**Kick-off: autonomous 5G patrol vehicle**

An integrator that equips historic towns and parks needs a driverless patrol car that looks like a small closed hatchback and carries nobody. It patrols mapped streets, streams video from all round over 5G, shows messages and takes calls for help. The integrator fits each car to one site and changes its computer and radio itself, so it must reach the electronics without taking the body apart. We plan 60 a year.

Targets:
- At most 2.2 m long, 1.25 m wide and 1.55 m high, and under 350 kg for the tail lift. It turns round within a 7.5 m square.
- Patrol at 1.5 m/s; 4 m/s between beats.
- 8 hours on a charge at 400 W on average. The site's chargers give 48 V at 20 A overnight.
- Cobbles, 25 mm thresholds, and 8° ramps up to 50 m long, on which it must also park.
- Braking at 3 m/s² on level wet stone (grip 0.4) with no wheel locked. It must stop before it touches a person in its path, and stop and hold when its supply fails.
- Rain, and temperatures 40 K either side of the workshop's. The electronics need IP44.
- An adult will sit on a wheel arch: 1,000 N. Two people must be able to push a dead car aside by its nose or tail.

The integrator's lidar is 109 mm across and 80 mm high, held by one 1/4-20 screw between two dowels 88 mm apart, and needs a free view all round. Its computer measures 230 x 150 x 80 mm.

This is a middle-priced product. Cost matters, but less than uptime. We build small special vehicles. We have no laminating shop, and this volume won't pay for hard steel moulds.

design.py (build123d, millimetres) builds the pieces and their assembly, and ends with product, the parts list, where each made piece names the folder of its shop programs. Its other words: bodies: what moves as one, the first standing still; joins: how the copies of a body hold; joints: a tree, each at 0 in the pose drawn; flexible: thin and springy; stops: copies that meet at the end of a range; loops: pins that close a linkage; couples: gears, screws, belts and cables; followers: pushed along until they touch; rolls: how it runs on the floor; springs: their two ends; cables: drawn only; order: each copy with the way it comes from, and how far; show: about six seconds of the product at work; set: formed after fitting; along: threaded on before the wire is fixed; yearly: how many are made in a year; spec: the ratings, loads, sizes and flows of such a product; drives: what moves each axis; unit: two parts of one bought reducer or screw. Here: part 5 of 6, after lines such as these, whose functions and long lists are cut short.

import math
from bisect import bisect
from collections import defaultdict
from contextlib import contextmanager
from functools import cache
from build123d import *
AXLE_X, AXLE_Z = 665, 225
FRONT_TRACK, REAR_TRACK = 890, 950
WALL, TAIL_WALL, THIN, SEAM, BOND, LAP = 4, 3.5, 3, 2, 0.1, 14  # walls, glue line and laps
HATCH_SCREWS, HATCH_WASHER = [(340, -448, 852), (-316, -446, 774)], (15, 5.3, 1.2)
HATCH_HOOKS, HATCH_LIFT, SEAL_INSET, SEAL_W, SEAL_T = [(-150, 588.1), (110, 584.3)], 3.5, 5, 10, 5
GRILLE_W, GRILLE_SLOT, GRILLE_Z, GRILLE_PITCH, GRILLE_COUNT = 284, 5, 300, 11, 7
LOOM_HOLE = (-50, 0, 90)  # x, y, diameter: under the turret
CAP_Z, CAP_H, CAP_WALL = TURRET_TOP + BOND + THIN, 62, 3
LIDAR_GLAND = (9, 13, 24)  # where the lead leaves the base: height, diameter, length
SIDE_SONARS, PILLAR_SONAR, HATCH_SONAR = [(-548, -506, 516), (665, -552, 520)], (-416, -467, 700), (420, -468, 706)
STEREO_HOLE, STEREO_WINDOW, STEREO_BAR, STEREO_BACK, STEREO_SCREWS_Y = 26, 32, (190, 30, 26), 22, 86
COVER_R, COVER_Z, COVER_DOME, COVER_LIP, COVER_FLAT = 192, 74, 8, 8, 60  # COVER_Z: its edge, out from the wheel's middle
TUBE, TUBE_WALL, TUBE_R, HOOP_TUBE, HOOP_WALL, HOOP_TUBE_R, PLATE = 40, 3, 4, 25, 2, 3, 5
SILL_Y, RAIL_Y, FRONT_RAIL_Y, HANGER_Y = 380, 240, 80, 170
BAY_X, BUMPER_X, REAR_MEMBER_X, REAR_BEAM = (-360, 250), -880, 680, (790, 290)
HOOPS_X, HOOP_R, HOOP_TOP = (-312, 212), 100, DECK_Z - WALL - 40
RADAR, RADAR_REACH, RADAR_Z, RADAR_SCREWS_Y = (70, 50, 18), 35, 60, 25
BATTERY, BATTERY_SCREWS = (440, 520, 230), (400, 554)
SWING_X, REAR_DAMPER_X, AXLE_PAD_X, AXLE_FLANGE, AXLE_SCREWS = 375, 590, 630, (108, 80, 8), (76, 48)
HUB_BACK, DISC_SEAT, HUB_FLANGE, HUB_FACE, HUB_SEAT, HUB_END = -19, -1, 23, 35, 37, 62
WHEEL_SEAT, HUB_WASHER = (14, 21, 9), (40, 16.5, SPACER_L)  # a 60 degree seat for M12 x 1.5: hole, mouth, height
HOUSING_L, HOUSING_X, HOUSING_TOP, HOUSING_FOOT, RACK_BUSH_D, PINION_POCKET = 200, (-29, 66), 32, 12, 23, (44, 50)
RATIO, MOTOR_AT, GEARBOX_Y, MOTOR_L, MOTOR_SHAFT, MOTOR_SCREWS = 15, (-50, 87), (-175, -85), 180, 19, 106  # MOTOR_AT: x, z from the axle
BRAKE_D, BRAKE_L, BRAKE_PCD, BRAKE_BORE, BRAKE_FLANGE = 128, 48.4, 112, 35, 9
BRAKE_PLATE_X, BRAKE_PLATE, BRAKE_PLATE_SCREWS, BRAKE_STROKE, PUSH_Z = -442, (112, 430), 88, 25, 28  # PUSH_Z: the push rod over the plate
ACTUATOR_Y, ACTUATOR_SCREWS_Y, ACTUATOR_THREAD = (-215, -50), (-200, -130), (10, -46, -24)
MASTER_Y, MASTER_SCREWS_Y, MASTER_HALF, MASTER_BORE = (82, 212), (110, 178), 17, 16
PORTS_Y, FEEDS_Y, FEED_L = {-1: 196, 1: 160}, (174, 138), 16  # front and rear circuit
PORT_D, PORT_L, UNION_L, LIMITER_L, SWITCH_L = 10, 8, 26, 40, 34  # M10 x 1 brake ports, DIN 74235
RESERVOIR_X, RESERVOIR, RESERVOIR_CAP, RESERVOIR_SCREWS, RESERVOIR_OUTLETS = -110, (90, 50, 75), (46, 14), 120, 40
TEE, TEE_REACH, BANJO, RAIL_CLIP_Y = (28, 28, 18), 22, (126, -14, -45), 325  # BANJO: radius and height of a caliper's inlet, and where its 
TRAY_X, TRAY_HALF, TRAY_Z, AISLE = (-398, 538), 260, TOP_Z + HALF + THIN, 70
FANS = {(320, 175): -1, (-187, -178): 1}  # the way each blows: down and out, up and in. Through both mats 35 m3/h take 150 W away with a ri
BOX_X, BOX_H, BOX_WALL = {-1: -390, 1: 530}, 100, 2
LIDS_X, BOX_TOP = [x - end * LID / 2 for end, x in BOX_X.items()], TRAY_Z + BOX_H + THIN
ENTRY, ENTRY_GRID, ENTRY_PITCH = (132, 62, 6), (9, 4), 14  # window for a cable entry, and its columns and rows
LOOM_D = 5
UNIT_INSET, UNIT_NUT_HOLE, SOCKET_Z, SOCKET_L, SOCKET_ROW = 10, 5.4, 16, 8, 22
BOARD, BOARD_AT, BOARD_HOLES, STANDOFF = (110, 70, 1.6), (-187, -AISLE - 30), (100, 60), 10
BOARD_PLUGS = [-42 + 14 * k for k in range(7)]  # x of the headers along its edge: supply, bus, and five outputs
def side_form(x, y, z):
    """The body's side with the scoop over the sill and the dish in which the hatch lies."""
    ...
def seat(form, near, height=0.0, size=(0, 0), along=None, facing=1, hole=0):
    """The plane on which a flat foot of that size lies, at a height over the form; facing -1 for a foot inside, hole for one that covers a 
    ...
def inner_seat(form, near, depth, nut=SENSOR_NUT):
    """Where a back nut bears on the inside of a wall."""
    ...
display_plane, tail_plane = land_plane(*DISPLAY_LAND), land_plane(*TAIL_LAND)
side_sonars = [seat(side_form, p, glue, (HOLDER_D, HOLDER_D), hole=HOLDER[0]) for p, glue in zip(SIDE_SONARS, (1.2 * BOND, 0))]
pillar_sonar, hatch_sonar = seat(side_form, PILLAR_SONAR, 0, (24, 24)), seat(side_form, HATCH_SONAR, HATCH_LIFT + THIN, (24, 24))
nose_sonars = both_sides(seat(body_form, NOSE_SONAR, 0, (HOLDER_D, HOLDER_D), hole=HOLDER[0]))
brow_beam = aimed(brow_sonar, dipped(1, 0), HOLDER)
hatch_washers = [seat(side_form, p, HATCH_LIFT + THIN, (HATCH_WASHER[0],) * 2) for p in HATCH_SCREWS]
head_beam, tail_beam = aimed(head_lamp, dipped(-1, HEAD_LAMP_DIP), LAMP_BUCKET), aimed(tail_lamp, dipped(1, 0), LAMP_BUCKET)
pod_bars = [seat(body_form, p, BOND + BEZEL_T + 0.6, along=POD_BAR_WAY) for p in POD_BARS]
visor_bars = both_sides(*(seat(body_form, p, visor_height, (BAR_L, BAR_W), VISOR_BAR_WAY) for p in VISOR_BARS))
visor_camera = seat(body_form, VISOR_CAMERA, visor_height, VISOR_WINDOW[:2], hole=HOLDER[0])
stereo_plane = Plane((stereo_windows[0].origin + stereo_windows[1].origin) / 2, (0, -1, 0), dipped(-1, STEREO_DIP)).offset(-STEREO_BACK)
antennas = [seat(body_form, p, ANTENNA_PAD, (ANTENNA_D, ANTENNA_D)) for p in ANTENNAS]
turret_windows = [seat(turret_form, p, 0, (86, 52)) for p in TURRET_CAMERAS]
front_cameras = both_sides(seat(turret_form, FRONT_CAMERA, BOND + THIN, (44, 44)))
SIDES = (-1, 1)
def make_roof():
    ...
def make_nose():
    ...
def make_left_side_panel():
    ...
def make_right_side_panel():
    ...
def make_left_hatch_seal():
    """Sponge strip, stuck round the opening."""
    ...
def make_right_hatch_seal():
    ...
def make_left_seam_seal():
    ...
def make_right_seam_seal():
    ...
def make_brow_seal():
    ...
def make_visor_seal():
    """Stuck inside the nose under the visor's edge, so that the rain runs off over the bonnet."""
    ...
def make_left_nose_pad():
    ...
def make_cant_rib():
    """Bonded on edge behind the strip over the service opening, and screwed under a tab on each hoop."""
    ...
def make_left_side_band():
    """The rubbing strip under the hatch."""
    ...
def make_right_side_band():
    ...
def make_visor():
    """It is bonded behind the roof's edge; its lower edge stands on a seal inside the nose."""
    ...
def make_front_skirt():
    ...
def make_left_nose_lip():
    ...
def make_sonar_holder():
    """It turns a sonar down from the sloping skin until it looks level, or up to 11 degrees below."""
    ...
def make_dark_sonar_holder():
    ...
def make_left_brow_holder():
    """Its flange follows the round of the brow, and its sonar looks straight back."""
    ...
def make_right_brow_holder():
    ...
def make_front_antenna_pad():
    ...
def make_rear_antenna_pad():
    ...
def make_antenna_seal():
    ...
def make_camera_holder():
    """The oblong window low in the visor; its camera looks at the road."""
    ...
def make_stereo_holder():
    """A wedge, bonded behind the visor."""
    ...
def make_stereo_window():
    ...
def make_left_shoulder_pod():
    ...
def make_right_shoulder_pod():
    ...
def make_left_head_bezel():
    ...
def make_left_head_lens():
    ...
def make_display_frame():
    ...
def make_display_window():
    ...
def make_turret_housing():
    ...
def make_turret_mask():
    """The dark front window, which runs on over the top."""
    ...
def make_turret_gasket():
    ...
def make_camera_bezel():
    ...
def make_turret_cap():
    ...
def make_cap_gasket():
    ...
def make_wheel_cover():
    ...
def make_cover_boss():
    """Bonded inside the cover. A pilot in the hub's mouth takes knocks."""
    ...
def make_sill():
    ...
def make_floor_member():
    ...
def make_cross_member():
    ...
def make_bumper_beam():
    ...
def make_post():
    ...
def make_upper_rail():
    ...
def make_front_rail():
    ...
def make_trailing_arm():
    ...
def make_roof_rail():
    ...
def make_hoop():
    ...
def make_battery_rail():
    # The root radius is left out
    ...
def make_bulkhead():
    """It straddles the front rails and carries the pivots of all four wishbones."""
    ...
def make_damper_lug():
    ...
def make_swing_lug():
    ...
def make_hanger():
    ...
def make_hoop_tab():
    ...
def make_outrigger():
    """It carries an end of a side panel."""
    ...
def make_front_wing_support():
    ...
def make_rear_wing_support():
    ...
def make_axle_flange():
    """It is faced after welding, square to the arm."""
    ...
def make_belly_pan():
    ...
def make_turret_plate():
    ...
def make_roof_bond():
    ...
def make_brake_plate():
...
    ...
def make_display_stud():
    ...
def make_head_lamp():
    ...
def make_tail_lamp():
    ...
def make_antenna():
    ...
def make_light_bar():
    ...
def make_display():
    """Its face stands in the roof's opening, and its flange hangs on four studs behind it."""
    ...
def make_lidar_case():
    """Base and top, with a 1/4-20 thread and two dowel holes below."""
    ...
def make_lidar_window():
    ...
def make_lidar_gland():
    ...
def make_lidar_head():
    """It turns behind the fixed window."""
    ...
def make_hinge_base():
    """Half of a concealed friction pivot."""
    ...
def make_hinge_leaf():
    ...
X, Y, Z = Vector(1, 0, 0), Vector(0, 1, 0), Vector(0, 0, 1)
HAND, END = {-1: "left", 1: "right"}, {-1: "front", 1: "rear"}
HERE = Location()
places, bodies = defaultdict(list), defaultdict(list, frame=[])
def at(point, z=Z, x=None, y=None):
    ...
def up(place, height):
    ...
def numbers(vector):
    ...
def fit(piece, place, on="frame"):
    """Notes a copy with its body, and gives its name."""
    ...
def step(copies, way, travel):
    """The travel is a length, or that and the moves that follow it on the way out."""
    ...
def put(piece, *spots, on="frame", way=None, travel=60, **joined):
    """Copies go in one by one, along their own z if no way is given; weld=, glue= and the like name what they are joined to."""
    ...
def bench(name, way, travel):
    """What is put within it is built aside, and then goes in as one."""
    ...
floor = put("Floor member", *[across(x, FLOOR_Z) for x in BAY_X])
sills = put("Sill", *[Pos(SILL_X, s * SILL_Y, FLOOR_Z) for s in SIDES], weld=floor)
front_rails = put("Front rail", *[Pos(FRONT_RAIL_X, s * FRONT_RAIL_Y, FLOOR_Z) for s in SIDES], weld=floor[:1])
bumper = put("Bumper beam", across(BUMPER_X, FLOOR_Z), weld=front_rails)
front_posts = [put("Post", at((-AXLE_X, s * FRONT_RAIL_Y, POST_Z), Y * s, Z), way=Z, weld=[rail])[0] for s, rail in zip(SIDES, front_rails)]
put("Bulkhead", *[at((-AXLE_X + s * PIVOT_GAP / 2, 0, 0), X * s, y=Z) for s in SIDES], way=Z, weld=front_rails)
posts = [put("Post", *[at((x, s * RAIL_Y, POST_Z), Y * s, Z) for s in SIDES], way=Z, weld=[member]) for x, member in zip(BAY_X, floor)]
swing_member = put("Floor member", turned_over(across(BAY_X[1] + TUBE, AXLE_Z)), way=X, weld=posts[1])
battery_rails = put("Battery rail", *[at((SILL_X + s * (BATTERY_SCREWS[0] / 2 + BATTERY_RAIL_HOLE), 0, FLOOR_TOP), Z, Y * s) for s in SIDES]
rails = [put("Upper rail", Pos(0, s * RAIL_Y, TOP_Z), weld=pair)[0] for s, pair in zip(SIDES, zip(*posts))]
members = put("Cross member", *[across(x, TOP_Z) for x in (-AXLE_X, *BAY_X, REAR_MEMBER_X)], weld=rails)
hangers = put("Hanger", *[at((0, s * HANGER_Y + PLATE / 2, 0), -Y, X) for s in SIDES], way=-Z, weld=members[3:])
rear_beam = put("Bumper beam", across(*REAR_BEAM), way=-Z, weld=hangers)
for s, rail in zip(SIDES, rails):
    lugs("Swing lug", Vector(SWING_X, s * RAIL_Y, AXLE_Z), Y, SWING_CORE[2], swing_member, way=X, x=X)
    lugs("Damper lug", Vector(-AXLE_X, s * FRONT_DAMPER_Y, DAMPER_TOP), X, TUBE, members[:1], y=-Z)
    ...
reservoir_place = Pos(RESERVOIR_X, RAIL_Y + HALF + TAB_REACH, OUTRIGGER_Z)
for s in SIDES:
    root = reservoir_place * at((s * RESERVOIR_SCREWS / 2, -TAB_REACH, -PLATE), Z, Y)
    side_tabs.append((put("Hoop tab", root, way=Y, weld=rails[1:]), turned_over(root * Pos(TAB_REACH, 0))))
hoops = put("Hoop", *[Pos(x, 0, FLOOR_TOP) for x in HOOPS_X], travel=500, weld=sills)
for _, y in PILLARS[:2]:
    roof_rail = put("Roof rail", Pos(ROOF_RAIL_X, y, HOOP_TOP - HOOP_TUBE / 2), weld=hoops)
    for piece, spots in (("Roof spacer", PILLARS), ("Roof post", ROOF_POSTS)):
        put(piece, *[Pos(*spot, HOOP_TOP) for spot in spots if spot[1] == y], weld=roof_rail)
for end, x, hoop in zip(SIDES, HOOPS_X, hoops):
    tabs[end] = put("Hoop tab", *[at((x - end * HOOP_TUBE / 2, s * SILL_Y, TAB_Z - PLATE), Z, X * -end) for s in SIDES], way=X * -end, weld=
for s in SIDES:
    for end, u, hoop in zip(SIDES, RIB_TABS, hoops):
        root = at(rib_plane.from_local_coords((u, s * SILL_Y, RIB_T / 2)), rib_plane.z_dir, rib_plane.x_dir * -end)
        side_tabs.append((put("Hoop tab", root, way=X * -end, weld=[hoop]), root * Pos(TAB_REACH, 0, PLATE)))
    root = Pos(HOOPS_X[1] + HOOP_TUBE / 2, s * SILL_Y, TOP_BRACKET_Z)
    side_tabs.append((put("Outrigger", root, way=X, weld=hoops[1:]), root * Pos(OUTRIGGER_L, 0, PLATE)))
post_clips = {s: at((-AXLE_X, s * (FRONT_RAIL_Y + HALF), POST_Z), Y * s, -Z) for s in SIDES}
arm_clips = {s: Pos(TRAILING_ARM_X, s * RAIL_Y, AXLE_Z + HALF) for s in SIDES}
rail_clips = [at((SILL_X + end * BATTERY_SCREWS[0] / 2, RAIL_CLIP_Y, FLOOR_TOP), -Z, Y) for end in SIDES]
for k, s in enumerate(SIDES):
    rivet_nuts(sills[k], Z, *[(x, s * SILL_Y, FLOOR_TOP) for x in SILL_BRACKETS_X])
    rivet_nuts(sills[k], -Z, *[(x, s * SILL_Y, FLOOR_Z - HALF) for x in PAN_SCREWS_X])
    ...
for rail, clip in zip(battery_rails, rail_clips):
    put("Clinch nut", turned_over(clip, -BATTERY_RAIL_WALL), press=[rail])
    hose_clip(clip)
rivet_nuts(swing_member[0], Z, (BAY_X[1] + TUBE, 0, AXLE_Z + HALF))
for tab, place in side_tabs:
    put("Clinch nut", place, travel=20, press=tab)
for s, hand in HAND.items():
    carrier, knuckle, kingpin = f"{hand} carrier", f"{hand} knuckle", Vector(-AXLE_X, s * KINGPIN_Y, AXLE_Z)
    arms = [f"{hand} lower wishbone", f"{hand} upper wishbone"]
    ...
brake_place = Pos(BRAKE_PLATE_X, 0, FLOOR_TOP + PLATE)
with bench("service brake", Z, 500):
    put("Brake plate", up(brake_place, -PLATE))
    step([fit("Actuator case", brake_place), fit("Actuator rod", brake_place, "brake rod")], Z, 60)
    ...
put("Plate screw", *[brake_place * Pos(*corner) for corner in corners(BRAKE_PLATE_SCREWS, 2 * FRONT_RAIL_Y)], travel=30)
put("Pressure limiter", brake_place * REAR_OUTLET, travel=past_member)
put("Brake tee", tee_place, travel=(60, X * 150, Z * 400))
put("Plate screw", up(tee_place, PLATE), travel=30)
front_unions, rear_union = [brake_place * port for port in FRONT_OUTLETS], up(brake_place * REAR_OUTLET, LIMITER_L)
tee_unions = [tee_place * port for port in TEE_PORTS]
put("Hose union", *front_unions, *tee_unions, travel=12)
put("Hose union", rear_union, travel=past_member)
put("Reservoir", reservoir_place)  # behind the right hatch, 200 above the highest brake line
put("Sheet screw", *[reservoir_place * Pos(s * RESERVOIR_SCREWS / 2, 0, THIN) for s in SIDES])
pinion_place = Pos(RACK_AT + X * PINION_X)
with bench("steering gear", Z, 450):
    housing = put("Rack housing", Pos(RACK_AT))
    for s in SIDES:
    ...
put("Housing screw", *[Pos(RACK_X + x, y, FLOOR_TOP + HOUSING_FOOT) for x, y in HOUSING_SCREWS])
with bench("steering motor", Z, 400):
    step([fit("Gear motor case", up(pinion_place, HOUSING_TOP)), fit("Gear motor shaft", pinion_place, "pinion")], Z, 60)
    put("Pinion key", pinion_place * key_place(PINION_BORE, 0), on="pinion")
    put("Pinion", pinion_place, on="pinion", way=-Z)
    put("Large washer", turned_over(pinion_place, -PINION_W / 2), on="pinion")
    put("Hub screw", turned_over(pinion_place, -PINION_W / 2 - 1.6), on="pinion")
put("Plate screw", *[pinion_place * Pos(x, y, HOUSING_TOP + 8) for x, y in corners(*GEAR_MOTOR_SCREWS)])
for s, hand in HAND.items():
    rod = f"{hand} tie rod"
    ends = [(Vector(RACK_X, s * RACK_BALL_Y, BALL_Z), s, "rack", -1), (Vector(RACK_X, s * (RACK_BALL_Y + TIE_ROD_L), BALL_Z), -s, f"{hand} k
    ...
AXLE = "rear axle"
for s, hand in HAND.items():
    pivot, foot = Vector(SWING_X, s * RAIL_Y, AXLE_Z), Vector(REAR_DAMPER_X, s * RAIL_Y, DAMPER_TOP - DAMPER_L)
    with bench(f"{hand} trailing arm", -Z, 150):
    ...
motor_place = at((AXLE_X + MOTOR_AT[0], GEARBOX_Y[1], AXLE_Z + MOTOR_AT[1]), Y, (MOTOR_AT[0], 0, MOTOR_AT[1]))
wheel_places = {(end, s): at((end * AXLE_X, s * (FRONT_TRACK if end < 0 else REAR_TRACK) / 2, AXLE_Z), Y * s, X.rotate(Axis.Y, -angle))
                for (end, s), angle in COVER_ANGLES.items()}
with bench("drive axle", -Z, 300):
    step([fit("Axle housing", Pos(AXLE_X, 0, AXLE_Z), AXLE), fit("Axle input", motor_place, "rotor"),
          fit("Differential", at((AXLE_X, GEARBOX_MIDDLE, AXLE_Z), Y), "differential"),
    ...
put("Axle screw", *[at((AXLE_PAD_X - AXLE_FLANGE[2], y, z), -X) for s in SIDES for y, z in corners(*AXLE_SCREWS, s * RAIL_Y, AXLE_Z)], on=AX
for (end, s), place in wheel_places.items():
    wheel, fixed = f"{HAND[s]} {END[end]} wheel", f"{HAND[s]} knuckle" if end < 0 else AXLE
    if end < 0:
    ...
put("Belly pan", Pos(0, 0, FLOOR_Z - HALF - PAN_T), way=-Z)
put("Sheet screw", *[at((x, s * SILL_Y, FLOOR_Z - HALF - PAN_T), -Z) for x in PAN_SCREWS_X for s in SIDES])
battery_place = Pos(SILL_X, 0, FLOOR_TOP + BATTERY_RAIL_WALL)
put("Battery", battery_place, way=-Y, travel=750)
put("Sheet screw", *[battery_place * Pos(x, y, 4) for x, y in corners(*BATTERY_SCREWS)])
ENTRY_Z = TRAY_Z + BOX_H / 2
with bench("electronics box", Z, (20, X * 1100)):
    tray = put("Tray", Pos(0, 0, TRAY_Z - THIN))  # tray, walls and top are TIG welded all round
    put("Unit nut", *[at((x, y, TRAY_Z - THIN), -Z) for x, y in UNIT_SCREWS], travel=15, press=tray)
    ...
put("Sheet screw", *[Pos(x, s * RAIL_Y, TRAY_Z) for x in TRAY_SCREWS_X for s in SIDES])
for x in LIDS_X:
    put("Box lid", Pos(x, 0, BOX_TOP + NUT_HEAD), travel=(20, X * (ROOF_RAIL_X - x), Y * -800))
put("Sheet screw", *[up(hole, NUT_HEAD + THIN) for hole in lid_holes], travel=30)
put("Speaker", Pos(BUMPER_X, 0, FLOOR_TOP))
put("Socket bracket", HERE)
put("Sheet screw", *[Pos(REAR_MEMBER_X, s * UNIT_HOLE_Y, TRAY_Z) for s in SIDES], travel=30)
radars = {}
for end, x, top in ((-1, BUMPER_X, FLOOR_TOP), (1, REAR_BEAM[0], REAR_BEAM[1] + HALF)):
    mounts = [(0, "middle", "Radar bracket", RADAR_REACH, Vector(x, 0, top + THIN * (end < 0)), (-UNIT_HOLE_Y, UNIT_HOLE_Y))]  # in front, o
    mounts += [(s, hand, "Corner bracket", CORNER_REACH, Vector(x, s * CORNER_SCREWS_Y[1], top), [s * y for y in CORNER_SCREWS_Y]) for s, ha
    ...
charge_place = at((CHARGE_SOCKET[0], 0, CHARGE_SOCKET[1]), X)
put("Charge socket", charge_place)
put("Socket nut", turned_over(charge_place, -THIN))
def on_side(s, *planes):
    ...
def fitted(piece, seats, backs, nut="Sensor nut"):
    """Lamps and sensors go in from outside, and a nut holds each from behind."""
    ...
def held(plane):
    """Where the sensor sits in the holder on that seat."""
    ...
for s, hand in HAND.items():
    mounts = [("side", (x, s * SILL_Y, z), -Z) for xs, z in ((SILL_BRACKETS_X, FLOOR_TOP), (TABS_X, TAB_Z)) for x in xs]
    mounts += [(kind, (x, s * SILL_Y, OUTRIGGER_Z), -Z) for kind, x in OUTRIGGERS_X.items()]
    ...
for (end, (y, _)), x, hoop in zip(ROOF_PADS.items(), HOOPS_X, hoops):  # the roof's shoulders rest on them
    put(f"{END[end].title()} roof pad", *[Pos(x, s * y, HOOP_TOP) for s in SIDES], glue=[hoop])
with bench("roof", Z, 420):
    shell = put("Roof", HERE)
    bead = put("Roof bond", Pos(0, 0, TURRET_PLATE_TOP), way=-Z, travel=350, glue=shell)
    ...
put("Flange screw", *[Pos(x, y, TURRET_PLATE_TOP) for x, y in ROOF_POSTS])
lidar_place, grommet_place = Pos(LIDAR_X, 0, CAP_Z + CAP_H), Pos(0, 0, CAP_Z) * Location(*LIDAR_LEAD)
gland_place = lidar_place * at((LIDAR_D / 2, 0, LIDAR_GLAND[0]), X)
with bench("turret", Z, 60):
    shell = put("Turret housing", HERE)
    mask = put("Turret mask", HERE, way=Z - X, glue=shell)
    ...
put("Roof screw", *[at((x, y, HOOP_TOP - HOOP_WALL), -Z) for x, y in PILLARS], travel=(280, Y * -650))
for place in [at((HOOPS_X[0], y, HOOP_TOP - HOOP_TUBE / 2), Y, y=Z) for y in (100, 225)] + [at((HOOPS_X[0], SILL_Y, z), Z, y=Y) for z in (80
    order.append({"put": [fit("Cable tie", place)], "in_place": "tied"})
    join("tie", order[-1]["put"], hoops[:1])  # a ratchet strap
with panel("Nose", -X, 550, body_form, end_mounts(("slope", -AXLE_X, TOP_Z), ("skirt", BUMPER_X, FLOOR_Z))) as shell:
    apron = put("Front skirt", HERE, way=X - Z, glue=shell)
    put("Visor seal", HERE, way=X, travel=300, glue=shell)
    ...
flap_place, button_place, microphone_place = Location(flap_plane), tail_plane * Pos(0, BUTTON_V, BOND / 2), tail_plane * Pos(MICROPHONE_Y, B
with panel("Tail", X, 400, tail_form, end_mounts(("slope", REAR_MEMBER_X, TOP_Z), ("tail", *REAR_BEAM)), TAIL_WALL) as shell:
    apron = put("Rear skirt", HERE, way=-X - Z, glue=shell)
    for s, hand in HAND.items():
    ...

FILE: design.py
for s, hand in HAND.items():
    hooks = [seat(side_form, (x, -490, z), HATCH_LIFT, (36, 36), -Z, -1) for x, z in HATCH_HOOKS]
    with bench(f"{hand} hatch", Z * 0.87 + Y * s * 0.5, (25, Y * s * 60)):
        lid = put(f"{hand.title()} hatch", HERE)
        fitted("Sonar", on_side(s, hatch_sonar), on_side(s, inner_seat(side_form, HATCH_SONAR, -HATCH_LIFT)))
        put("Hatch hook", *[plane * Pos(15, 0) for plane in on_side(s, *hooks)], way=Y * -s, glue=lid)
    put("Hatch washer", *on_side(s, *hatch_washers))
    put("Hatch screw", *[plane.offset(HATCH_WASHER[2]) for plane in on_side(s, *hatch_washers)])

# Wheels
for (end, s), place in wheel_places.items():
    wheel = f"{HAND[s]} {END[end]} wheel"
    step([fit("Rim", place, wheel), fit("Tyre", place, wheel)], Y * s, 220)
    put("Wheel bolt", *[place * Pos(x, y, HUB_FACE + WHEEL_SEAT[2]) for x, y in WHEEL_BOLTS], on=wheel, travel=120)
    with bench(f"{wheel} cover", Y * s, 100):
        boss = put("Cover boss", place, on=wheel, snap=[f"{END[end].title()} hub-{1 + (s > 0)}"])
        put("Wheel cover", up(place, COVER_Z), on=wheel, glue=boss)


# ---------------------------------------------------------------- cables and hoses, but for the lidar's lead

cables = []


def cable(d, colour, *stops):
    """It runs straight from stop to stop and rounds each corner. A stop is a point on the frame, or (body, point)."""
    stops = [(stop[0], Vector(stop[1])) if isinstance(stop, tuple) and len(stop) == 2 else ("frame", Vector(stop)) for stop in stops]
    through = []
    for k, ((body, a), (next_body, b)) in enumerate(zip(stops, stops[1:])):
        way, length = (b - a).normalized(), (b - a).length
        first, last = k == 0, k == len(stops) - 2
        cut = min(max(5 * d, 25), length if first or last else length / 2)
        through.append([body, numbers(a + way * cut * (not first)), numbers(way)])
        if length - cut * (2 - first - last) > 1:
            through.append([next_body, numbers(b - way * cut * (not last)), numbers(way)])
    cables.append({"d": d, "finish": f"{colour} rubber", "through": through})


def socket(name, number, near=None):
    """From a socket on the tray out into the aisle, where each cable has its lane."""
    lane = (len(cables) % 7 - 3) * 7 if near is None else 3 * near / 8
    if name == "Body board":
        x, y = BOARD_AT[0] + BOARD_PLUGS[number], BOARD_AT[1] + BOARD[1] / 2 - 6
        return [(x, y, TRAY_Z + STANDOFF + BOARD[2] + 6), (x, y, TRAY_Z + 60), (x, lane, TRAY_Z + 60)]
    mouth = (unit_place(name) * Pos(socket_at(name, number)) * Pos(0, -SOCKET_L)).position
    return [tuple(mouth), (mouth.X, lane, mouth.Z + len(cables) % 3 * 5)]


def link(d, colour, a, b):
    start, end = socket(*a), socket(*b)
    cable(d, colour, *start, *end[::-1])


def behind(place, depth, run=30):
    return [(Location(place) * Pos(0, 0, -z)).position for z in (depth, depth + run)]


def lead(end, d, colour, stops, unit, number):
    """A cable that comes into the box by the grommet at that end."""
    leads[end].append((Vector(stops[-1]), d, colour, stops, unit, number))


FRONT, REAR = SIDES
leads, entry_holes = defaultdict(list), defaultdict(list)
GATE_X = {end: x + end * 55 for end, x in BOX_X.items()}  # where the cables turn toward the grommets
terminals = [behind(at(battery_place.position + Vector(BATTERY[0] / 2, y, BATTERY[2] - 40), -X), SOCKET_L, 200) for y in (-50, 0, 50)]
for colour, terminal, number in zip(("red", "black"), terminals, (2, 0)):
    x, y, z = socket("Isolator", number)[0]
    cable(9, colour, *terminal, (x, y + 45, 500), (x, y + 45, z), (x, y, z))
x, y, z = socket("Isolator", 1)[0]
cable(9, "orange", (x, y, z), (x, y + 40, z), (560, y + 40, BOX_TOP), (560, 0, BOX_TOP), *behind(charge_place, 30, 40)[::-1])
lead(REAR, 4, "yellow", behind(charge_place * Pos(0, 9), 30)[:1], "Safety relay", 7)
lead(REAR, 5, "violet", [*terminals[2], (GATE_X[REAR], 70, 500)], "Computer", 7)
for d, number, *plug in ((9, 3, "Contactor", 3), (9, 4, "Contactor", 2), (7, 5, "Converter 24 V", 0), (7, 6, "Converter 12 V", 0)):
    lead(REAR, d, "orange", socket("Isolator", number)[:1], *plug)
for d, colour, a, b in [
        (9, "orange", ("Contactor", 0), ("Traction controller", 6)), (9, "orange", ("Contactor", 1), ("Traction controller", 7)),
        (7, "orange", ("Contactor", 4), ("Steering driver", 0)), (5, "yellow", ("Safety relay", 10), ("Traction controller", 5)),
        (5, "yellow", ("Safety relay", 20), ("Traction controller", 8)),
        (6, "red", ("Converter 24 V", 1), ("Computer", 13)), (6, "red", ("Converter 24 V", 3), ("Buffer", 2)),
        (5, "red", ("Converter 24 V", 2), ("Network switch", 0)), (5, "red", ("Buffer", 1), ("Safety relay", 1)),
        (5, "red", ("Converter 12 V", 1), ("Router", 0)), (5, "red", ("Converter 12 V", 2), ("Navigation unit", 0)),
        (5, "red", ("Converter 12 V", 3), ("Sonar hub", 0)), (6, "red", ("Converter 12 V", 4), ("Amplifier", 0)),
        (6, "red", ("Converter 12 V", 5), ("Body board", 0)), (5, "yellow", ("Safety relay", 0), ("Contactor", 5)),
        (5, "violet", ("Computer", 8), ("Traction controller", 4)), (5, "violet", ("Steering driver", 1), ("Body board", 1)),
        (5, "violet", ("Computer", 14), ("Steering driver", 5)), (5, "violet", ("Computer", 9), ("Sonar hub", 1)),
        (5, "yellow", ("Computer", 10), ("Safety relay", 4)), (6, "blue", ("Computer", 11), ("Network switch", 1)),
        (6, "blue", ("Network switch", 3), ("Router", 1)), (5, "grey", ("Computer", 12), ("Navigation unit", 1)), (5, "grey", ("Computer", 15), ("Amplifier", 1))]:
    link(d, colour, a, b)
for (x, y), reach in zip(FANS, (62, -62)):
    side = math.copysign(40, reach)
    cable(4, "black", (x + side, y, TRAY_Z + 20), (x + reach, y, TRAY_Z + 20), (x + reach, y, TRAY_Z + 75), (x + reach, 0, TRAY_Z + 75), *socket("Body board", 6)[::-1])
phases = [(9, "orange", 60 + 35 * k, "Traction controller", k) for k in range(3)]
signals = [(6, "grey", MOTOR_L - 16, "Traction controller", 3), (5, "yellow", MOTOR_L - 6, "Safety relay", 15), (5, "yellow", BRAKE_SEAT + 25, "Safety relay", 2)]
for d, colour, z, unit, number in phases + signals:
    top = up(motor_place, z).position + Z * BRAKE_D / 2  # the bow toward the tail is slack for the axle's travel
    lead(REAR, d, colour, [(AXLE, top), (AXLE, top + Vector(10, 0, 55)), (top.X + 45, top.Y / 2, 495), (GATE_X[REAR], top.Y / 3, 560)], unit, number)
gear_motor = up(pinion_place, HOUSING_TOP).position
lead(FRONT, 7, "orange", [(GATE_X[FRONT], 0, gear_motor.Z + 101)], "Steering driver", 4)
lead(FRONT, 5, "grey", [gear_motor + Z * 106, gear_motor + Z * 250], "Steering driver", 3)
lead(FRONT, 5, "yellow", [gear_motor + Vector(0, -10, z) for z in (106, 250)], "Safety relay", 16)
for colour, y, unit, number in (("red", 55, "Buffer", 0), ("violet", 85, "Steering driver", 2), ("yellow", 115, "Safety relay", 5)):
    top = brake_place.position + Vector(0, ACTUATOR_Y[0] + y, 2 * PUSH_Z + 8)
    lead(FRONT, 6, colour, [top, top + Z * 200], unit, number)
lead(FRONT, 5, "grey", [(BUMPER_X + 92, 0, GRILLE_Z), (-750, 0, GRILLE_Z), (-750, 0, 480), (-500, 20, 480)], "Amplifier", 2)
lead(REAR, 4, "grey", [*behind(microphone_place, 14), (610, -60, 500)], "Amplifier", 3)
lead(REAR, 6, "yellow", [*behind(button_place, 41), (610, -20, 500)], "Safety relay", 3)
for u, colour, unit, number in ((-30, "red", "Converter 12 V", 6), (30, "grey", "Computer", 16)):
    lead(REAR, 5, colour, behind(display_plane * Pos(u, 0), 30), unit, number)
lead(FRONT, 4, "black", behind(antennas[0], 24), "Navigation unit", 2)
lead(REAR, 4, "black", [*behind(antennas[1], 24), (500, 0, 900)], "Router", 2)
lead(REAR, 4, "black", [*behind(antennas[1] * Pos(5, 0), 24), (500, 10, 900)], "Safety relay", 6)

for end, stops in ((FRONT, [(-840, 75, 420), (-760, 30, 440), (-500, 30, 440)]), (REAR, [(760, 80, 450), (620, 60, 510)])):
    plug = (radars[end, 0] * Pos(RADAR[0] / 2, 0, RADAR[2] / 2)).position
    lead(end, 5, "yellow", [plug, plug + Y * 45, *stops], "Safety relay", 8 + (end > 0))
    for s in SIDES:
        plug = [(radars[end, s] * Pos(RADAR[0] / 2 - 12, 0, RADAR[2] / 2)).position + Z * (RADAR[1] / 2 + run) for run in (0, 30)]
        lead(end, 5, "yellow", [*plug, *[(x + 30 * (end > 0), s * (y + 12), z + 8) for x, y, z in stops]], "Safety relay", 12 + end + (s > 0))
for number, port in enumerate(SWITCH_PORTS, 17):
    plug = behind(brake_place * port, -SWITCH_L, -25)
    lead(FRONT, 4, "yellow", [*plug, plug[1] + Z * 90, (-480 if plug[1].X < BRAKE_PLATE_X else -410, 100, 480)], "Safety relay", number)
lead(FRONT, 4, "yellow", [*behind(reservoir_place, -RESERVOIR[2] - RESERVOIR_CAP[1], -25), (-200, 290, 690), (-300, 270, 630), (GATE_X[FRONT], 260, 630)], "Safety relay", 19)


def turret_loom(lane):
    """Down through the roof, and side by side along the inside of the front hoop, to which it is tied."""
    y, x, inset = 10 * (lane - 2.5), HOOPS_X[0] + 4 * (lane - 2.5), (HOOP_TUBE + LOOM_D) / 2
    centre, r = (SILL_Y - HOOP_R, HOOP_TOP - HOOP_TUBE / 2 - HOOP_R), HOOP_R - inset
    bend = [(x, *polar(r, angle, centre)) for angle in (90, 60, 30, 0)]
    return [(LOOM_HOLE[0], y, 1140), (LOOM_HOLE[0], y, centre[1] + r), (x, y, centre[1] + r), *bend, (x, SILL_Y - inset, 760), (GATE_X[FRONT], 150 + y, 740)]


lead(FRONT, LOOM_D, "black", [*behind(gland_place, -LIDAR_GLAND[2], -56), *behind(grommet_place, -28, 62), (LOOM_HOLE[0], 0, CAP_Z + 28), *turret_loom(2)], "Network switch", 2)
for k, (plane, lane) in enumerate(zip([w.offset(THIN) for w in turret_windows] + front_cameras, (0, 5, 3, 1, 4))):
    ahead = [(-180, 10 * (lane - 2.5), 1150)] * (k > 2)
    lead(FRONT, 4, "black", [*behind(plane, 36), *ahead, *turret_loom(lane)], "Computer", k)
lead(FRONT, 4, "black", behind(held(visor_camera), 36), "Computer", 5)
lead(FRONT, 4, "black", behind(stereo_plane, STEREO_BAR[2]), "Computer", 6)
for s, hand in HAND.items():
    round_box = [(580, s * 280, 700), (GATE_X[REAR], s * 110, 700)]
    sonars = [(FRONT, nose_sonars[0], [(-690, s * 150, 650)]), (FRONT, side_sonars[0], [(-470, s * 300, 640)]), (FRONT, pillar_sonar, []),
              (REAR, hatch_sonar, [(400, s * 380, 520), (470, s * 310, 520), (480, s * 310, 690), *round_box]),  # a loop, so that the hatch lifts off
              (REAR, side_sonars[1], [(610, s * 340, 570), *round_box]), (REAR, brow_beam, [(GATE_X[REAR], s * 60, 760)])]
    for k, (end, plane, stops) in enumerate(sonars):
        place = on_side(s, plane)[0]
        lead(end, 4, "black", [*behind(place if plane in (pillar_sonar, hatch_sonar, brow_beam) else held(place), 20, 20), *stops], "Sonar hub", 2 + 2 * k + (s > 0))
    lead(FRONT, 5, "black", [*behind(*on_side(s, head_beam), 30), (-760, s * 40, 470), (-500, s * 40, 470)], "Body board", 2)
    lead(REAR, 5, "black", [*behind(*on_side(s, tail_beam), 30, 20), (600, s * 290, 640), (600, s * 240, 690), (600, s * 110, 690)], "Body board", 3)
    for plane in on_side(s, *visor_bars[:2]):
        lead(FRONT, 4, "black", [*behind(plane, 16, 50), (-280, s * 250, 900), (GATE_X[FRONT], s * 60, 820)], "Body board", 4)
    for plane in on_side(s, *pod_bars):
        lead(REAR, 4, "black", [*behind(plane, 16), (GATE_X[REAR], s * 80, 780)], "Body board", 5)


def through_clip(place):
    return (place * Pos(-P_CLIP_HX, 0, P_CLIP_D / 2 + P_CLIP_LINER + P_CLIP_T)).position


def off_union(place, run=40):
    return behind(place, -UNION_L, -run)


# The front chamber has a port for each front caliper; the rear one feeds a tee through the limiter and a line under the battery. They are bled under pressure.
for k, (s, hand) in enumerate(HAND.items()):
    front, rear = (Vector(end * AXLE_X - BANJO[0], s * (track / 2 + BANJO[2]), AXLE_Z) for end, track in ((FRONT, FRONT_TRACK), (REAR, REAR_TRACK)))
    post, arm, start = through_clip(post_clips[s]), through_clip(arm_clips[s]), off_union(front_unions[k])
    cable(P_CLIP_D, "black", *start, (start[1].X - 30 * (s < 0), start[1].Y, post.Z), post + X * 150, post - X * 160, (-825, s * 170, AXLE_Z),
          (f"{hand} knuckle", front - Y * s * 60), (f"{hand} knuckle", front))  # its bow is slack for full lock and droop
    cable(P_CLIP_D, "black", *off_union(tee_unions[k], 60), (SWING_X, s * 110, arm.Z), (AXLE, arm - Y * s * 120), (AXLE, arm + Y * s * 60),
          (AXLE, rear - Y * s * 50), (AXLE, rear))
ahead, astern = (through_clip(clip) for clip in rail_clips)
start, finish = off_union(rear_union), off_union(tee_unions[2], 36)
cable(P_CLIP_D, "black", *start, (start[1].X, ahead.Y, ahead.Z), astern + X * 60, (finish[1].X + 10, 200, 230), *finish[::-1])
for s, y in zip(SIDES, FEEDS_Y):  # the feed hoses fall all the way
    top, bottom = (reservoir_place * Pos(s * RESERVOIR_OUTLETS / 2, 0, -FEED_L)).position, (brake_place * Pos(0, y, PUSH_Z + MASTER_HALF + FEED_L)).position
    cable(11, "black", top, top - Z * 55, (-280, y, 480), (bottom.X, y, 440), bottom)

columns, rows = ENTRY_GRID
for end, waiting in leads.items():  # those from below take the lowest row of holes
    waiting.sort(key=lambda entry: entry[0].Z)
    for row in range(rows):
        for column, (_, d, colour, stops, *plug) in enumerate(sorted(waiting[row * columns:(row + 1) * columns], key=lambda entry: entry[0].Y)):
            y, z = ENTRY_PITCH * (column - (columns - 1) / 2), ENTRY_PITCH * (row - (rows - 1) / 2)
            entry_holes[end].append((y, z, d))
            cable(d, colour, *stops, (GATE_X[end], y, ENTRY_Z + z), (BOX_X[end] - end * max(30, 5 * d), y, ENTRY_Z + z), *socket(*plug, y)[::-1])


if __name__ == "__main__":
    floor_member_piece = make_floor_member()
    sill_piece = make_sill()
    front_rail_piece = make_front_rail()
    bumper_beam_piece = make_bumper_beam()
    post_piece = make_post()
    bulkhead_piece = make_bulkhead()
    battery_rail_piece = make_battery_rail()
    upper_rail_piece = make_upper_rail()
    cross_member_piece = make_cross_member()
    hanger_piece = make_hanger()
    swing_lug_piece = make_swing_lug()
    damper_lug_piece = make_damper_lug()
    liner_stay_piece = make_liner_stay()
    front_wing_support_piece = make_front_wing_support()
    rear_wing_support_piece = make_rear_wing_support()
    liner_foot_piece = make_liner_foot()
    outrigger_piece = make_outrigger()
    hoop_tab_piece = make_hoop_tab()
    hoop_piece = make_hoop()
    roof_rail_piece = make_roof_rail()
    roof_spacer_piece = make_roof_spacer()
    roof_post_piece = make_roof_post()
    rivet_nut_piece = make_rivet_nut()
    clinch_nut_piece = make_clinch_nut()
    hose_clip_piece = make_hose_clip()
    clip_lining_piece = make_clip_lining()
    sheet_screw_piece = make_sheet_screw()
    front_damper_body_piece = make_front_damper_body()
    front_damper_rod_piece = make_front_damper_rod()
    front_spring_piece = make_front_spring()
    eye_sleeve_piece = make_eye_sleeve()
    eye_screw_piece = make_eye_screw()
    pivot_nut_piece = make_pivot_nut()
    pivot_tube_piece = make_pivot_tube()
    wishbone_cheek_piece = make_wishbone_cheek()
    upper_web_piece = make_upper_web()
    wishbone_bridge_piece = make_wishbone_bridge()
    pivot_bush_piece = make_pivot_bush()
    pivot_sleeve_piece = make_pivot_sleeve()
    pivot_screw_piece = make_pivot_screw()
    lower_web_piece = make_lower_web()
    carrier_piece = make_carrier()
    kingpin_bush_piece = make_kingpin_bush()
    kingpin_sleeve_piece = make_kingpin_sleeve()
    spindle_piece = make_spindle()
    kingpin_shim_piece = make_kingpin_shim()
    kingpin_piece = make_kingpin()
    kingpin_washer_piece = make_kingpin_washer()
    kingpin_nut_piece = make_kingpin_nut()
    jam_nut_piece = make_jam_nut()
    flange_screw_piece = make_flange_screw()
    pressure_switch_piece = make_pressure_switch()
    plate_screw_piece = make_plate_screw()
    hose_union_piece = make_hose_union()
    rack_guide_piece = make_rack_guide()
    rack_bush_piece = make_rack_bush()
    stop_collar_piece = make_stop_collar()
    rack_boot_piece = make_rack_boot()
    housing_screw_piece = make_housing_screw()
    large_washer_piece = make_large_washer()
    hub_screw_piece = make_hub_screw()
    tie_rod_piece = make_tie_rod()
    left_hand_jam_nut_piece = make_left_hand_jam_nut()
    left_hand_rod_end_piece = make_left_hand_rod_end()
    left_hand_rod_end_ball_piece = make_left_hand_rod_end_ball()
    rod_end_piece = make_rod_end()
    rod_end_ball_piece = make_rod_end_ball()
    ball_spacer_piece = make_ball_spacer()
    rack_bolt_piece = make_rack_bolt()
    knuckle_bolt_piece = make_knuckle_bolt()
    trailing_arm_piece = make_trailing_arm()
    swing_eye_piece = make_swing_eye()
    axle_flange_piece = make_axle_flange()
    swing_bush_piece = make_swing_bush()
    swing_bush_core_piece = make_swing_bush_core()
    swing_screw_piece = make_swing_screw()
    bump_rubber_piece = make_bump_rubber()
    rear_damper_body_piece = make_rear_damper_body()
    rear_damper_rod_piece = make_rear_damper_rod()
    rear_spring_piece = make_rear_spring()
    motor_key_piece = make_motor_key()
    brake_screw_piece = make_brake_screw()
    axle_screw_piece = make_axle_screw()
    spindle_collar_piece = make_spindle_collar()
    front_hub_piece = make_front_hub()
    outer_ring_piece = make_outer_ring()
    inner_ring_piece = make_inner_ring()
    bearing_spacer_piece = make_bearing_spacer()
    brake_disc_piece = make_brake_disc()
    hub_nut_piece = make_hub_nut()
    caliper_piece = make_caliper()
    front_liner_wall_piece = make_front_liner_wall()
    front_liner_flange_piece = make_front_liner_flange()
    hub_key_piece = make_hub_key()
    rear_hub_piece = make_rear_hub()
    hub_washer_piece = make_hub_washer()
    rear_liner_wall_piece = make_rear_liner_wall()
    unit_nut_piece = make_unit_nut()
    box_wall_piece = make_box_wall()
    lid_nut_piece = make_lid_nut()
    fan_piece = make_fan()
    fan_guard_piece = make_fan_guard()
    fan_screw_piece = make_fan_screw()
    fan_nut_piece = make_fan_nut()
    unit_screw_piece = make_unit_screw()
    standoff_piece = make_standoff()
    board_screw_piece = make_board_screw()
    lid_gasket_piece = make_lid_gasket()
    box_lid_piece = make_box_lid()
    radar_bracket_piece = make_radar_bracket()
    radar_piece = make_radar()
    bracket_screw_piece = make_bracket_screw()
    corner_bracket_piece = make_corner_bracket()
    cant_rib_piece = make_cant_rib()
    dark_sonar_holder_piece = make_dark_sonar_holder()
    dark_sonar_piece = make_dark_sonar()
    sensor_nut_piece = make_sensor_nut()
    sonar_piece = make_sonar()
    well_nut_piece = make_well_nut()
    bond_pad_piece = make_bond_pad()
    side_bracket_piece = make_side_bracket()
    pillar_bracket_piece = make_pillar_bracket()
    wing_bracket_piece = make_wing_bracket()
    top_bracket_piece = make_top_bracket()
    float_washer_piece = make_float_washer()
    front_roof_pad_piece = make_front_roof_pad()
    rear_roof_pad_piece = make_rear_roof_pad()
    stereo_window_piece = make_stereo_window()
    stereo_screw_piece = make_stereo_screw()
    light_bar_piece = make_light_bar()
    bar_nut_piece = make_bar_nut()
    antenna_seal_piece = make_antenna_seal()
    antenna_piece = make_antenna()
    display_stud_piece = make_display_stud()
    display_nut_piece = make_display_nut()
    camera_piece = make_camera()
    camera_bezel_piece = make_camera_bezel()
    turret_pillar_piece = make_turret_pillar()
    pillar_washer_piece = make_pillar_washer()
    pillar_screw_piece = make_pillar_screw()
    cap_screw_piece = make_cap_screw()
    roof_screw_piece = make_roof_screw()
    cable_tie_piece = make_cable_tie()
    sonar_holder_piece = make_sonar_holder()
    head_lamp_piece = make_head_lamp()
    slope_bracket_piece = make_slope_bracket()
    skirt_bracket_piece = make_skirt_bracket()
    shim_piece = make_shim()
    tail_lamp_piece = make_tail_lamp()
    hinge_base_piece = make_hinge_base()
    hinge_leaf_piece = make_hinge_leaf()
    tail_bracket_piece = make_tail_bracket()
    hatch_hook_piece = make_hatch_hook()
    hatch_washer_piece = make_hatch_washer()
    hatch_screw_piece = make_hatch_screw()
    rim_piece = make_rim()
    tyre_piece = make_tyre()
    wheel_bolt_piece = make_wheel_bolt()
    cover_boss_piece = make_cover_boss()
    wheel_cover_piece = make_wheel_cover()
    assembly = Compound(children=[
        *[place * floor_member_piece for place in places["Floor member"]],  # Floor member
        *[place * sill_piece for place in places["Sill"]],  # Sill
        *[place * front_rail_piece for place in places["Front rail"]],  # Front rail
        *[place * bumper_beam_piece for place in places["Bumper beam"]],  # Bumper beam
        *[place * post_piece for place in places["Post"]],  # Post
        *[place * bulkhead_piece for place in places["Bulkhead"]],  # Bulkhead
        *[place * battery_rail_piece for place in places["Battery rail"]],  # Battery rail
        *[place * upper_rail_piece for place in places["Upper rail"]],  # Upper rail
        *[place * cross_member_piece for place in places["Cross member"]],  # Cross member
        *[place * hanger_piece for place in places["Hanger"]],  # Hanger
        *[place * swing_lug_piece for place in places["Swing lug"]],  # Swing lug
        *[place * damper_lug_piece for place in places["Damper lug"]],  # Damper lug
        *[place * liner_stay_piece for place in places["Liner stay"]],  # Liner stay
        *[place * front_wing_support_piece for place in places["Front wing support"]],  # Front wing support
        *[place * rear_wing_support_piece for place in places["Rear wing support"]],  # Rear wing support
        *[place * liner_foot_piece for place in places["Liner foot"]],  # Liner foot
        *[place * outrigger_piece for place in places["Outrigger"]],  # Outrigger
        *[place * hoop_tab_piece for place in places["Hoop tab"]],  # Hoop tab
        *[place * hoop_piece for place in places["Hoop"]],  # Hoop
        *[place * roof_rail_piece for place in places["Roof rail"]],  # Roof rail
        *[place * roof_spacer_piece for place in places["Roof spacer"]],  # Roof spacer
        *[place * roof_post_piece for place in places["Roof post"]],  # Roof post
        *[place * rivet_nut_piece for place in places["Rivet nut"]],  # Rivet nut
        *[place * clinch_nut_piece for place in places["Clinch nut"]],  # Clinch nut
        *[place * hose_clip_piece for place in places["Hose clip"]],  # Hose clip
        *[place * clip_lining_piece for place in places["Clip lining"]],  # Clip lining
        *[place * sheet_screw_piece for place in places["Sheet screw"]],  # Sheet screw
        *[place * front_damper_body_piece for place in places["Front damper body"]],  # Front damper body
        *[place * front_damper_rod_piece for place in places["Front damper rod"]],  # Front damper rod
        *[place * front_spring_piece for place in places["Front spring"]],  # Front spring
        *[place * eye_sleeve_piece for place in places["Eye sleeve"]],  # Eye sleeve
        *[place * eye_screw_piece for place in places["Eye screw"]],  # Eye screw
        *[place * pivot_nut_piece for place in places["Pivot nut"]],  # Pivot nut
        *[place * pivot_tube_piece for place in places["Pivot tube"]],  # Pivot tube
        *[place * wishbone_cheek_piece for place in places["Wishbone cheek"]],  # Wishbone cheek
        *[place * upper_web_piece for place in places["Upper web"]],  # Upper web
        *[place * wishbone_bridge_piece for place in places["Wishbone bridge"]],  # Wishbone bridge
        *[place * pivot_bush_piece for place in places["Pivot bush"]],  # Pivot bush
        *[place * pivot_sleeve_piece for place in places["Pivot sleeve"]],  # Pivot sleeve
        *[place * pivot_screw_piece for place in places["Pivot screw"]],  # Pivot screw
        *[place * lower_web_piece for place in places["Lower web"]],  # Lower web
        *[place * carrier_piece for place in places["Carrier"]],  # Carrier
        *[place * kingpin_bush_piece for place in places["Kingpin bush"]],  # Kingpin bush
        *[place * kingpin_sleeve_piece for place in places["Kingpin sleeve"]],  # Kingpin sleeve
        places["Left knuckle"][0] * make_left_knuckle(),  # Left knuckle-1
        *[place * spindle_piece for place in places["Spindle"]],  # Spindle
        *[place * kingpin_shim_piece for place in places["Kingpin shim"]],  # Kingpin shim
        *[place * kingpin_piece for place in places["Kingpin"]],  # Kingpin
        *[place * kingpin_washer_piece for place in places["Kingpin washer"]],  # Kingpin washer
        *[place * kingpin_nut_piece for place in places["Kingpin nut"]],  # Kingpin nut
        places["Right knuckle"][0] * make_right_knuckle(),  # Right knuckle-1
        places["Brake plate"][0] * make_brake_plate(),  # Brake plate-1
        places["Actuator case"][0] * make_actuator_case(),  # Actuator case-1
        places["Actuator rod"][0] * make_actuator_rod(),  # Actuator rod-1
        *[place * jam_nut_piece for place in places["Jam nut"]],  # Jam nut
        places["Spring cup"][0] * make_spring_cup(),  # Spring cup-1
        places["Brake spring"][0] * make_brake_spring(),  # Brake spring-1
        places["Push rod"][0] * make_push_rod(),  # Push rod-1
        places["Cup circlip"][0] * make_cup_circlip(),  # Cup circlip-1
        places["Master cylinder"][0] * make_master_cylinder(),  # Master cylinder-1
        places["Master piston"][0] * make_master_piston(),  # Master piston-1
        *[place * flange_screw_piece for place in places["Flange screw"]],  # Flange screw
        *[place * pressure_switch_piece for place in places["Pressure switch"]],  # Pressure switch

        *[place * plate_screw_piece for place in places["Plate screw"]],  # Plate screw
        places["Pressure limiter"][0] * make_pressure_limiter(),  # Pressure limiter-1
        places["Brake tee"][0] * make_brake_tee(),  # Brake tee-1
        *[place * hose_union_piece for place in places["Hose union"]],  # Hose union
        places["Reservoir"][0] * make_reservoir(),  # Reservoir-1
        places["Rack housing"][0] * make_rack_housing(),  # Rack housing-1
        *[place * rack_guide_piece for place in places["Rack guide"]],  # Rack guide
        *[place * rack_bush_piece for place in places["Rack bush"]],  # Rack bush
        places["Rack"][0] * make_rack(),  # Rack-1
        *[place * stop_collar_piece for place in places["Stop collar"]],  # Stop collar
        places["Yoke"][0] * make_yoke(),  # Yoke-1
        places["Yoke spring"][0] * make_yoke_spring(),  # Yoke spring-1
        places["Yoke plug"][0] * make_yoke_plug(),  # Yoke plug-1
        *[place * rack_boot_piece for place in places["Rack boot"]],  # Rack boot
        *[place * housing_screw_piece for place in places["Housing screw"]],  # Housing screw
        places["Gear motor case"][0] * make_gear_motor_case(),  # Gear motor case-1
        places["Gear motor shaft"][0] * make_gear_motor_shaft(),  # Gear motor shaft-1
        places["Pinion key"][0] * make_pinion_key(),  # Pinion key-1
        places["Pinion"][0] * make_pinion(),  # Pinion-1
        *[place * large_washer_piece for place in places["Large washer"]],  # Large washer
        *[place * hub_screw_piece for place in places["Hub screw"]],  # Hub screw
        *[place * tie_rod_piece for place in places["Tie rod"]],  # Tie rod
        *[place * left_hand_jam_nut_piece for place in places["Left-hand jam nut"]],  # Left-hand jam nut
        *[place * left_hand_rod_end_piece for place in places["Left-hand rod end"]],  # Left-hand rod end
        *[place * left_hand_rod_end_ball_piece for place in places["Left-hand rod end ball"]],  # Left-hand rod end ball
        *[place * rod_end_piece for place in places["Rod end"]],  # Rod end
        *[place * rod_end_ball_piece for place in places["Rod end ball"]],  # Rod end ball
        *[place * ball_spacer_piece for place in places["Ball spacer"]],  # Ball spacer
        *[place * rack_bolt_piece for place in places["Rack bolt"]],  # Rack bolt
        *[place * knuckle_bolt_piece for place in places["Knuckle bolt"]],  # Knuckle bolt
        *[place * trailing_arm_piece for place in places["Trailing arm"]],  # Trailing arm
        *[place * swing_eye_piece for place in places["Swing eye"]],  # Swing eye
        *[place * axle_flange_piece for place in places["Axle flange"]],  # Axle flange
        *[place * swing_bush_piece for place in places["Swing bush"]],  # Swing bush
        *[place * swing_bush_core_piece for place in places["Swing bush core"]],  # Swing bush core
        *[place * swing_screw_piece for place in places["Swing screw"]],  # Swing screw
        *[place * bump_rubber_piece for place in places["Bump rubber"]],  # Bump rubber
        *[place * rear_damper_body_piece for place in places["Rear damper body"]],  # Rear damper body
        *[place * rear_damper_rod_piece for place in places["Rear damper rod"]],  # Rear damper rod
        *[place * rear_spring_piece for place in places["Rear spring"]],  # Rear spring
        places["Axle housing"][0] * make_axle_housing(),  # Axle housing-1
        places["Axle input"][0] * make_axle_input(),  # Axle input-1
        places["Differential"][0] * make_differential(),  # Differential-1
        places["Left half shaft"][0] * make_left_half_shaft(),  # Left half shaft-1
        places["Right half shaft"][0] * make_right_half_shaft(),  # Right half shaft-1
        places["Motor case"][0] * make_motor_case(),  # Motor case-1
        places["Motor rotor"][0] * make_motor_rotor(),  # Motor rotor-1
        *[place * motor_key_piece for place in places["Motor key"]],  # Motor key
        places["Brake flange"][0] * make_brake_flange(),  # Brake flange-1
        places["Brake body"][0] * make_brake_body(),  # Brake body-1
        places["Brake rotor"][0] * make_brake_rotor(),  # Brake rotor-1
        places["Brake seal"][0] * make_brake_seal(),  # Brake seal-1
        places["Brake cap"][0] * make_brake_cap(),  # Brake cap-1
        *[place * brake_screw_piece for place in places["Brake screw"]],  # Brake screw
        *[place * axle_screw_piece for place in places["Axle screw"]],  # Axle screw
        *[place * spindle_collar_piece for place in places["Spindle collar"]],  # Spindle collar
        *[place * front_hub_piece for place in places["Front hub"]],  # Front hub
        *[place * outer_ring_piece for place in places["Outer ring"]],  # Outer ring
        *[place * inner_ring_piece for place in places["Inner ring"]],  # Inner ring
        *[place * bearing_spacer_piece for place in places["Bearing spacer"]],  # Bearing spacer
        *[place * brake_disc_piece for place in places["Brake disc"]],  # Brake disc
        *[place * hub_nut_piece for place in places["Hub nut"]],  # Hub nut
        *[place * caliper_piece for place in places["Caliper"]],  # Caliper
        places["Left front wheel liner"][0] * make_left_front_wheel_liner(),  # Left front wheel liner-1
        *[place * front_liner_wall_piece for place in places["Front liner wall"]],  # Front liner wall
        *[place * front_liner_flange_piece for place in places["Front liner flange"]],  # Front liner flange
        *[place * hub_key_piece for place in places["Hub key"]],  # Hub key
        *[place * rear_hub_piece for place in places["Rear hub"]],  # Rear hub
        *[place * hub_washer_piece for place in places["Hub washer"]],  # Hub washer
        places["Left rear wheel liner"][0] * make_left_rear_wheel_liner(),  # Left rear wheel liner-1
        *[place * rear_liner_wall_piece for place in places["Rear liner wall"]],  # Rear liner wall
        places["Right front wheel liner"][0] * make_right_front_wheel_liner(),  # Right front wheel liner-1
        places["Right rear wheel liner"][0] * make_right_rear_wheel_liner(),  # Right rear wheel liner-1
        places["Belly pan"][0] * make_belly_pan(),  # Belly pan-1
        places["Battery"][0] * make_battery(),  # Battery-1
        places["Tray"][0] * make_tray(),  # Tray-1
        *[place * unit_nut_piece for place in places["Unit nut"]],  # Unit nut
        *[place * box_wall_piece for place in places["Box wall"]],  # Box wall
        places["Box top"][0] * make_box_top(),  # Box top-1
        *[place * lid_nut_piece for place in places["Lid nut"]],  # Lid nut
        places["Front cable grommet"][0] * make_front_cable_grommet(),  # Front cable grommet-1
        places["Rear cable grommet"][0] * make_rear_cable_grommet(),  # Rear cable grommet-1
        *[place * fan_piece for place in places["Fan"]],  # Fan
        *[place * fan_guard_piece for place in places["Fan guard"]],  # Fan guard
        *[place * fan_screw_piece for place in places["Fan screw"]],  # Fan screw
        *[place * fan_nut_piece for place in places["Fan nut"]],  # Fan nut
        places["Computer"][0] * make_computer(),  # Computer-1
        places["Network switch"][0] * make_network_switch(),  # Network switch-1
        places["Router"][0] * make_router(),  # Router-1
        places["Navigation unit"][0] * make_navigation_unit(),  # Navigation unit-1
        places["Sonar hub"][0] * make_sonar_hub(),  # Sonar hub-1
        places["Amplifier"][0] * make_amplifier(),  # Amplifier-1
        places["Steering driver"][0] * make_steering_driver(),  # Steering driver-1
        places["Safety relay"][0] * make_safety_relay(),  # Safety relay-1
        places["Converter 24 V"][0] * make_converter_24_v(),  # Converter 24 V-1
        places["Converter 12 V"][0] * make_converter_12_v(),  # Converter 12 V-1
        places["Contactor"][0] * make_contactor(),  # Contactor-1
        places["Traction controller"][0] * make_traction_controller(),  # Traction controller-1
        places["Buffer"][0] * make_buffer(),  # Buffer-1
        places["Isolator"][0] * make_isolator(),  # Isolator-1
        *[place * unit_screw_piece for place in places["Unit screw"]],  # Unit screw
        *[place * standoff_piece for place in places["Standoff"]],  # Standoff
        places["Body board"][0] * make_body_board(),  # Body board-1
        *[place * board_screw_piece for place in places["Board screw"]],  # Board screw
        *[place * lid_gasket_piece for place in places["Lid gasket"]],  # Lid gasket
        *[place * box_lid_piece for place in places["Box lid"]],  # Box lid
        places["Speaker"][0] * make_speaker(),  # Speaker-1
        places["Socket bracket"][0] * make_socket_bracket(),  # Socket bracket-1
        *[place * radar_bracket_piece for place in places["Radar bracket"]],  # Radar bracket
        *[place * radar_piece for place in places["Radar"]],  # Radar
        *[place * bracket_screw_piece for place in places["Bracket screw"]],  # Bracket screw
        *[place * corner_bracket_piece for place in places["Corner bracket"]],  # Corner bracket
        places["Charge socket"][0] * make_charge_socket(),  # Charge socket-1
        places["Socket nut"][0] * make_socket_nut(),  # Socket nut-1
        places["Left side panel"][0] * make_left_side_panel(),  # Left side panel-1
        places["Left side band"][0] * make_left_side_band(),  # Left side band-1
        places["Left hatch seal"][0] * make_left_hatch_seal(),  # Left hatch seal-1
        places["Left seam seal"][0] * make_left_seam_seal(),  # Left seam seal-1
        *[place * cant_rib_piece for place in places["Cant rib"]],  # Cant rib
        *[place * dark_sonar_holder_piece for place in places["Dark sonar holder"]],  # Dark sonar holder
        *[place * dark_sonar_piece for place in places["Dark sonar"]],  # Dark sonar
        *[place * sensor_nut_piece for place in places["Sensor nut"]],  # Sensor nut
        *[place * sonar_piece for place in places["Sonar"]],  # Sonar
        *[place * well_nut_piece for place in places["Well nut"]],  # Well nut
        *[place * bond_pad_piece for place in places["Bond pad"]],  # Bond pad
        *[place * side_bracket_piece for place in places["Side bracket"]],  # Side bracket
        places["Left pillar foot"][0] * make_left_pillar_foot(),  # Left pillar foot-1
        *[place * pillar_bracket_piece for place in places["Pillar bracket"]],  # Pillar bracket
        places["Left wing foot"][0] * make_left_wing_foot(),  # Left wing foot-1
        *[place * wing_bracket_piece for place in places["Wing bracket"]],  # Wing bracket
        *[place * top_bracket_piece for place in places["Top bracket"]],  # Top bracket
        *[place * float_washer_piece for place in places["Float washer"]],  # Float washer
        places["Right side panel"][0] * make_right_side_panel(),  # Right side panel-1
        places["Right side band"][0] * make_right_side_band(),  # Right side band-1
        places["Right hatch seal"][0] * make_right_hatch_seal(),  # Right hatch seal-1
        places["Right seam seal"][0] * make_right_seam_seal(),  # Right seam seal-1
        places["Right pillar foot"][0] * make_right_pillar_foot(),  # Right pillar foot-1
        places["Right wing foot"][0] * make_right_wing_foot(),  # Right wing foot-1
        *[place * front_roof_pad_piece for place in places["Front roof pad"]],  # Front roof pad
        *[place * rear_roof_pad_piece for place in places["Rear roof pad"]],  # Rear roof pad
        places["Roof"][0] * make_roof(),  # Roof-1
        places["Roof bond"][0] * make_roof_bond(),  # Roof bond-1
        places["Turret plate"][0] * make_turret_plate(),  # Turret plate-1
        places["Brow seal"][0] * make_brow_seal(),  # Brow seal-1
        places["Visor"][0] * make_visor(),  # Visor-1
        places["Camera holder"][0] * make_camera_holder(),  # Camera holder-1
        places["Visor camera"][0] * make_visor_camera(),  # Visor camera-1
        *[place * stereo_window_piece for place in places["Stereo window"]],  # Stereo window
        places["Stereo holder"][0] * make_stereo_holder(),  # Stereo holder-1
        places["Stereo camera"][0] * make_stereo_camera(),  # Stereo camera-1
        *[place * stereo_screw_piece for place in places["Stereo screw"]],  # Stereo screw
        *[place * light_bar_piece for place in places["Light bar"]],  # Light bar
        *[place * bar_nut_piece for place in places["Bar nut"]],  # Bar nut
        places["Left shoulder pod"][0] * make_left_shoulder_pod(),  # Left shoulder pod-1
        places["Right shoulder pod"][0] * make_right_shoulder_pod(),  # Right shoulder pod-1
        places["Front antenna pad"][0] * make_front_antenna_pad(),  # Front antenna pad-1
        *[place * antenna_seal_piece for place in places["Antenna seal"]],  # Antenna seal
        places["Rear antenna pad"][0] * make_rear_antenna_pad(),  # Rear antenna pad-1
        *[place * antenna_piece for place in places["Antenna"]],  # Antenna
        places["Left brow holder"][0] * make_left_brow_holder(),  # Left brow holder-1
        places["Right brow holder"][0] * make_right_brow_holder(),  # Right brow holder-1
        *[place * display_stud_piece for place in places["Display stud"]],  # Display stud
        places["Display"][0] * make_display(),  # Display-1
        *[place * display_nut_piece for place in places["Display nut"]],  # Display nut
        places["Display frame"][0] * make_display_frame(),  # Display frame-1
        places["Display window"][0] * make_display_window(),  # Display window-1
        places["Turret gasket"][0] * make_turret_gasket(),  # Turret gasket-1
        places["Turret housing"][0] * make_turret_housing(),  # Turret housing-1
        places["Turret mask"][0] * make_turret_mask(),  # Turret mask-1
        *[place * camera_piece for place in places["Camera"]],  # Camera
        *[place * camera_bezel_piece for place in places["Camera bezel"]],  # Camera bezel
        places["Cap gasket"][0] * make_cap_gasket(),  # Cap gasket-1
        *[place * turret_pillar_piece for place in places["Turret pillar"]],  # Turret pillar
        *[place * pillar_washer_piece for place in places["Pillar washer"]],  # Pillar washer
        *[place * pillar_screw_piece for place in places["Pillar screw"]],  # Pillar screw
        places["Turret cap"][0] * make_turret_cap(),  # Turret cap-1
        places["Grommet"][0] * make_grommet(),  # Grommet-1
        places["Lidar case"][0] * make_lidar_case(),  # Lidar case-1
        places["Lidar window"][0] * make_lidar_window(),  # Lidar window-1
        places["Lidar gland"][0] * make_lidar_gland(),  # Lidar gland-1
        places["Lidar head"][0] * make_lidar_head(),  # Lidar head-1
        places["Lidar screw"][0] * make_lidar_screw(),  # Lidar screw-1
        *[place * cap_screw_piece for place in places["Cap screw"]],  # Cap screw
        *[place * roof_screw_piece for place in places["Roof screw"]],  # Roof screw
        *[place * cable_tie_piece for place in places["Cable tie"]],  # Cable tie
        places["Nose"][0] * make_nose(),  # Nose-1
        places["Front skirt"][0] * make_front_skirt(),  # Front skirt-1
        places["Visor seal"][0] * make_visor_seal(),  # Visor seal-1
        *[place * sonar_holder_piece for place in places["Sonar holder"]],  # Sonar holder
        places["Left head bezel"][0] * make_left_head_bezel(),  # Left head bezel-1
        *[place * head_lamp_piece for place in places["Head lamp"]],  # Head lamp
        places["Left head lens"][0] * make_left_head_lens(),  # Left head lens-1
        places["Left nose lip"][0] * make_left_nose_lip(),  # Left nose lip-1
        places["Left nose pad"][0] * make_left_nose_pad(),  # Left nose pad-1
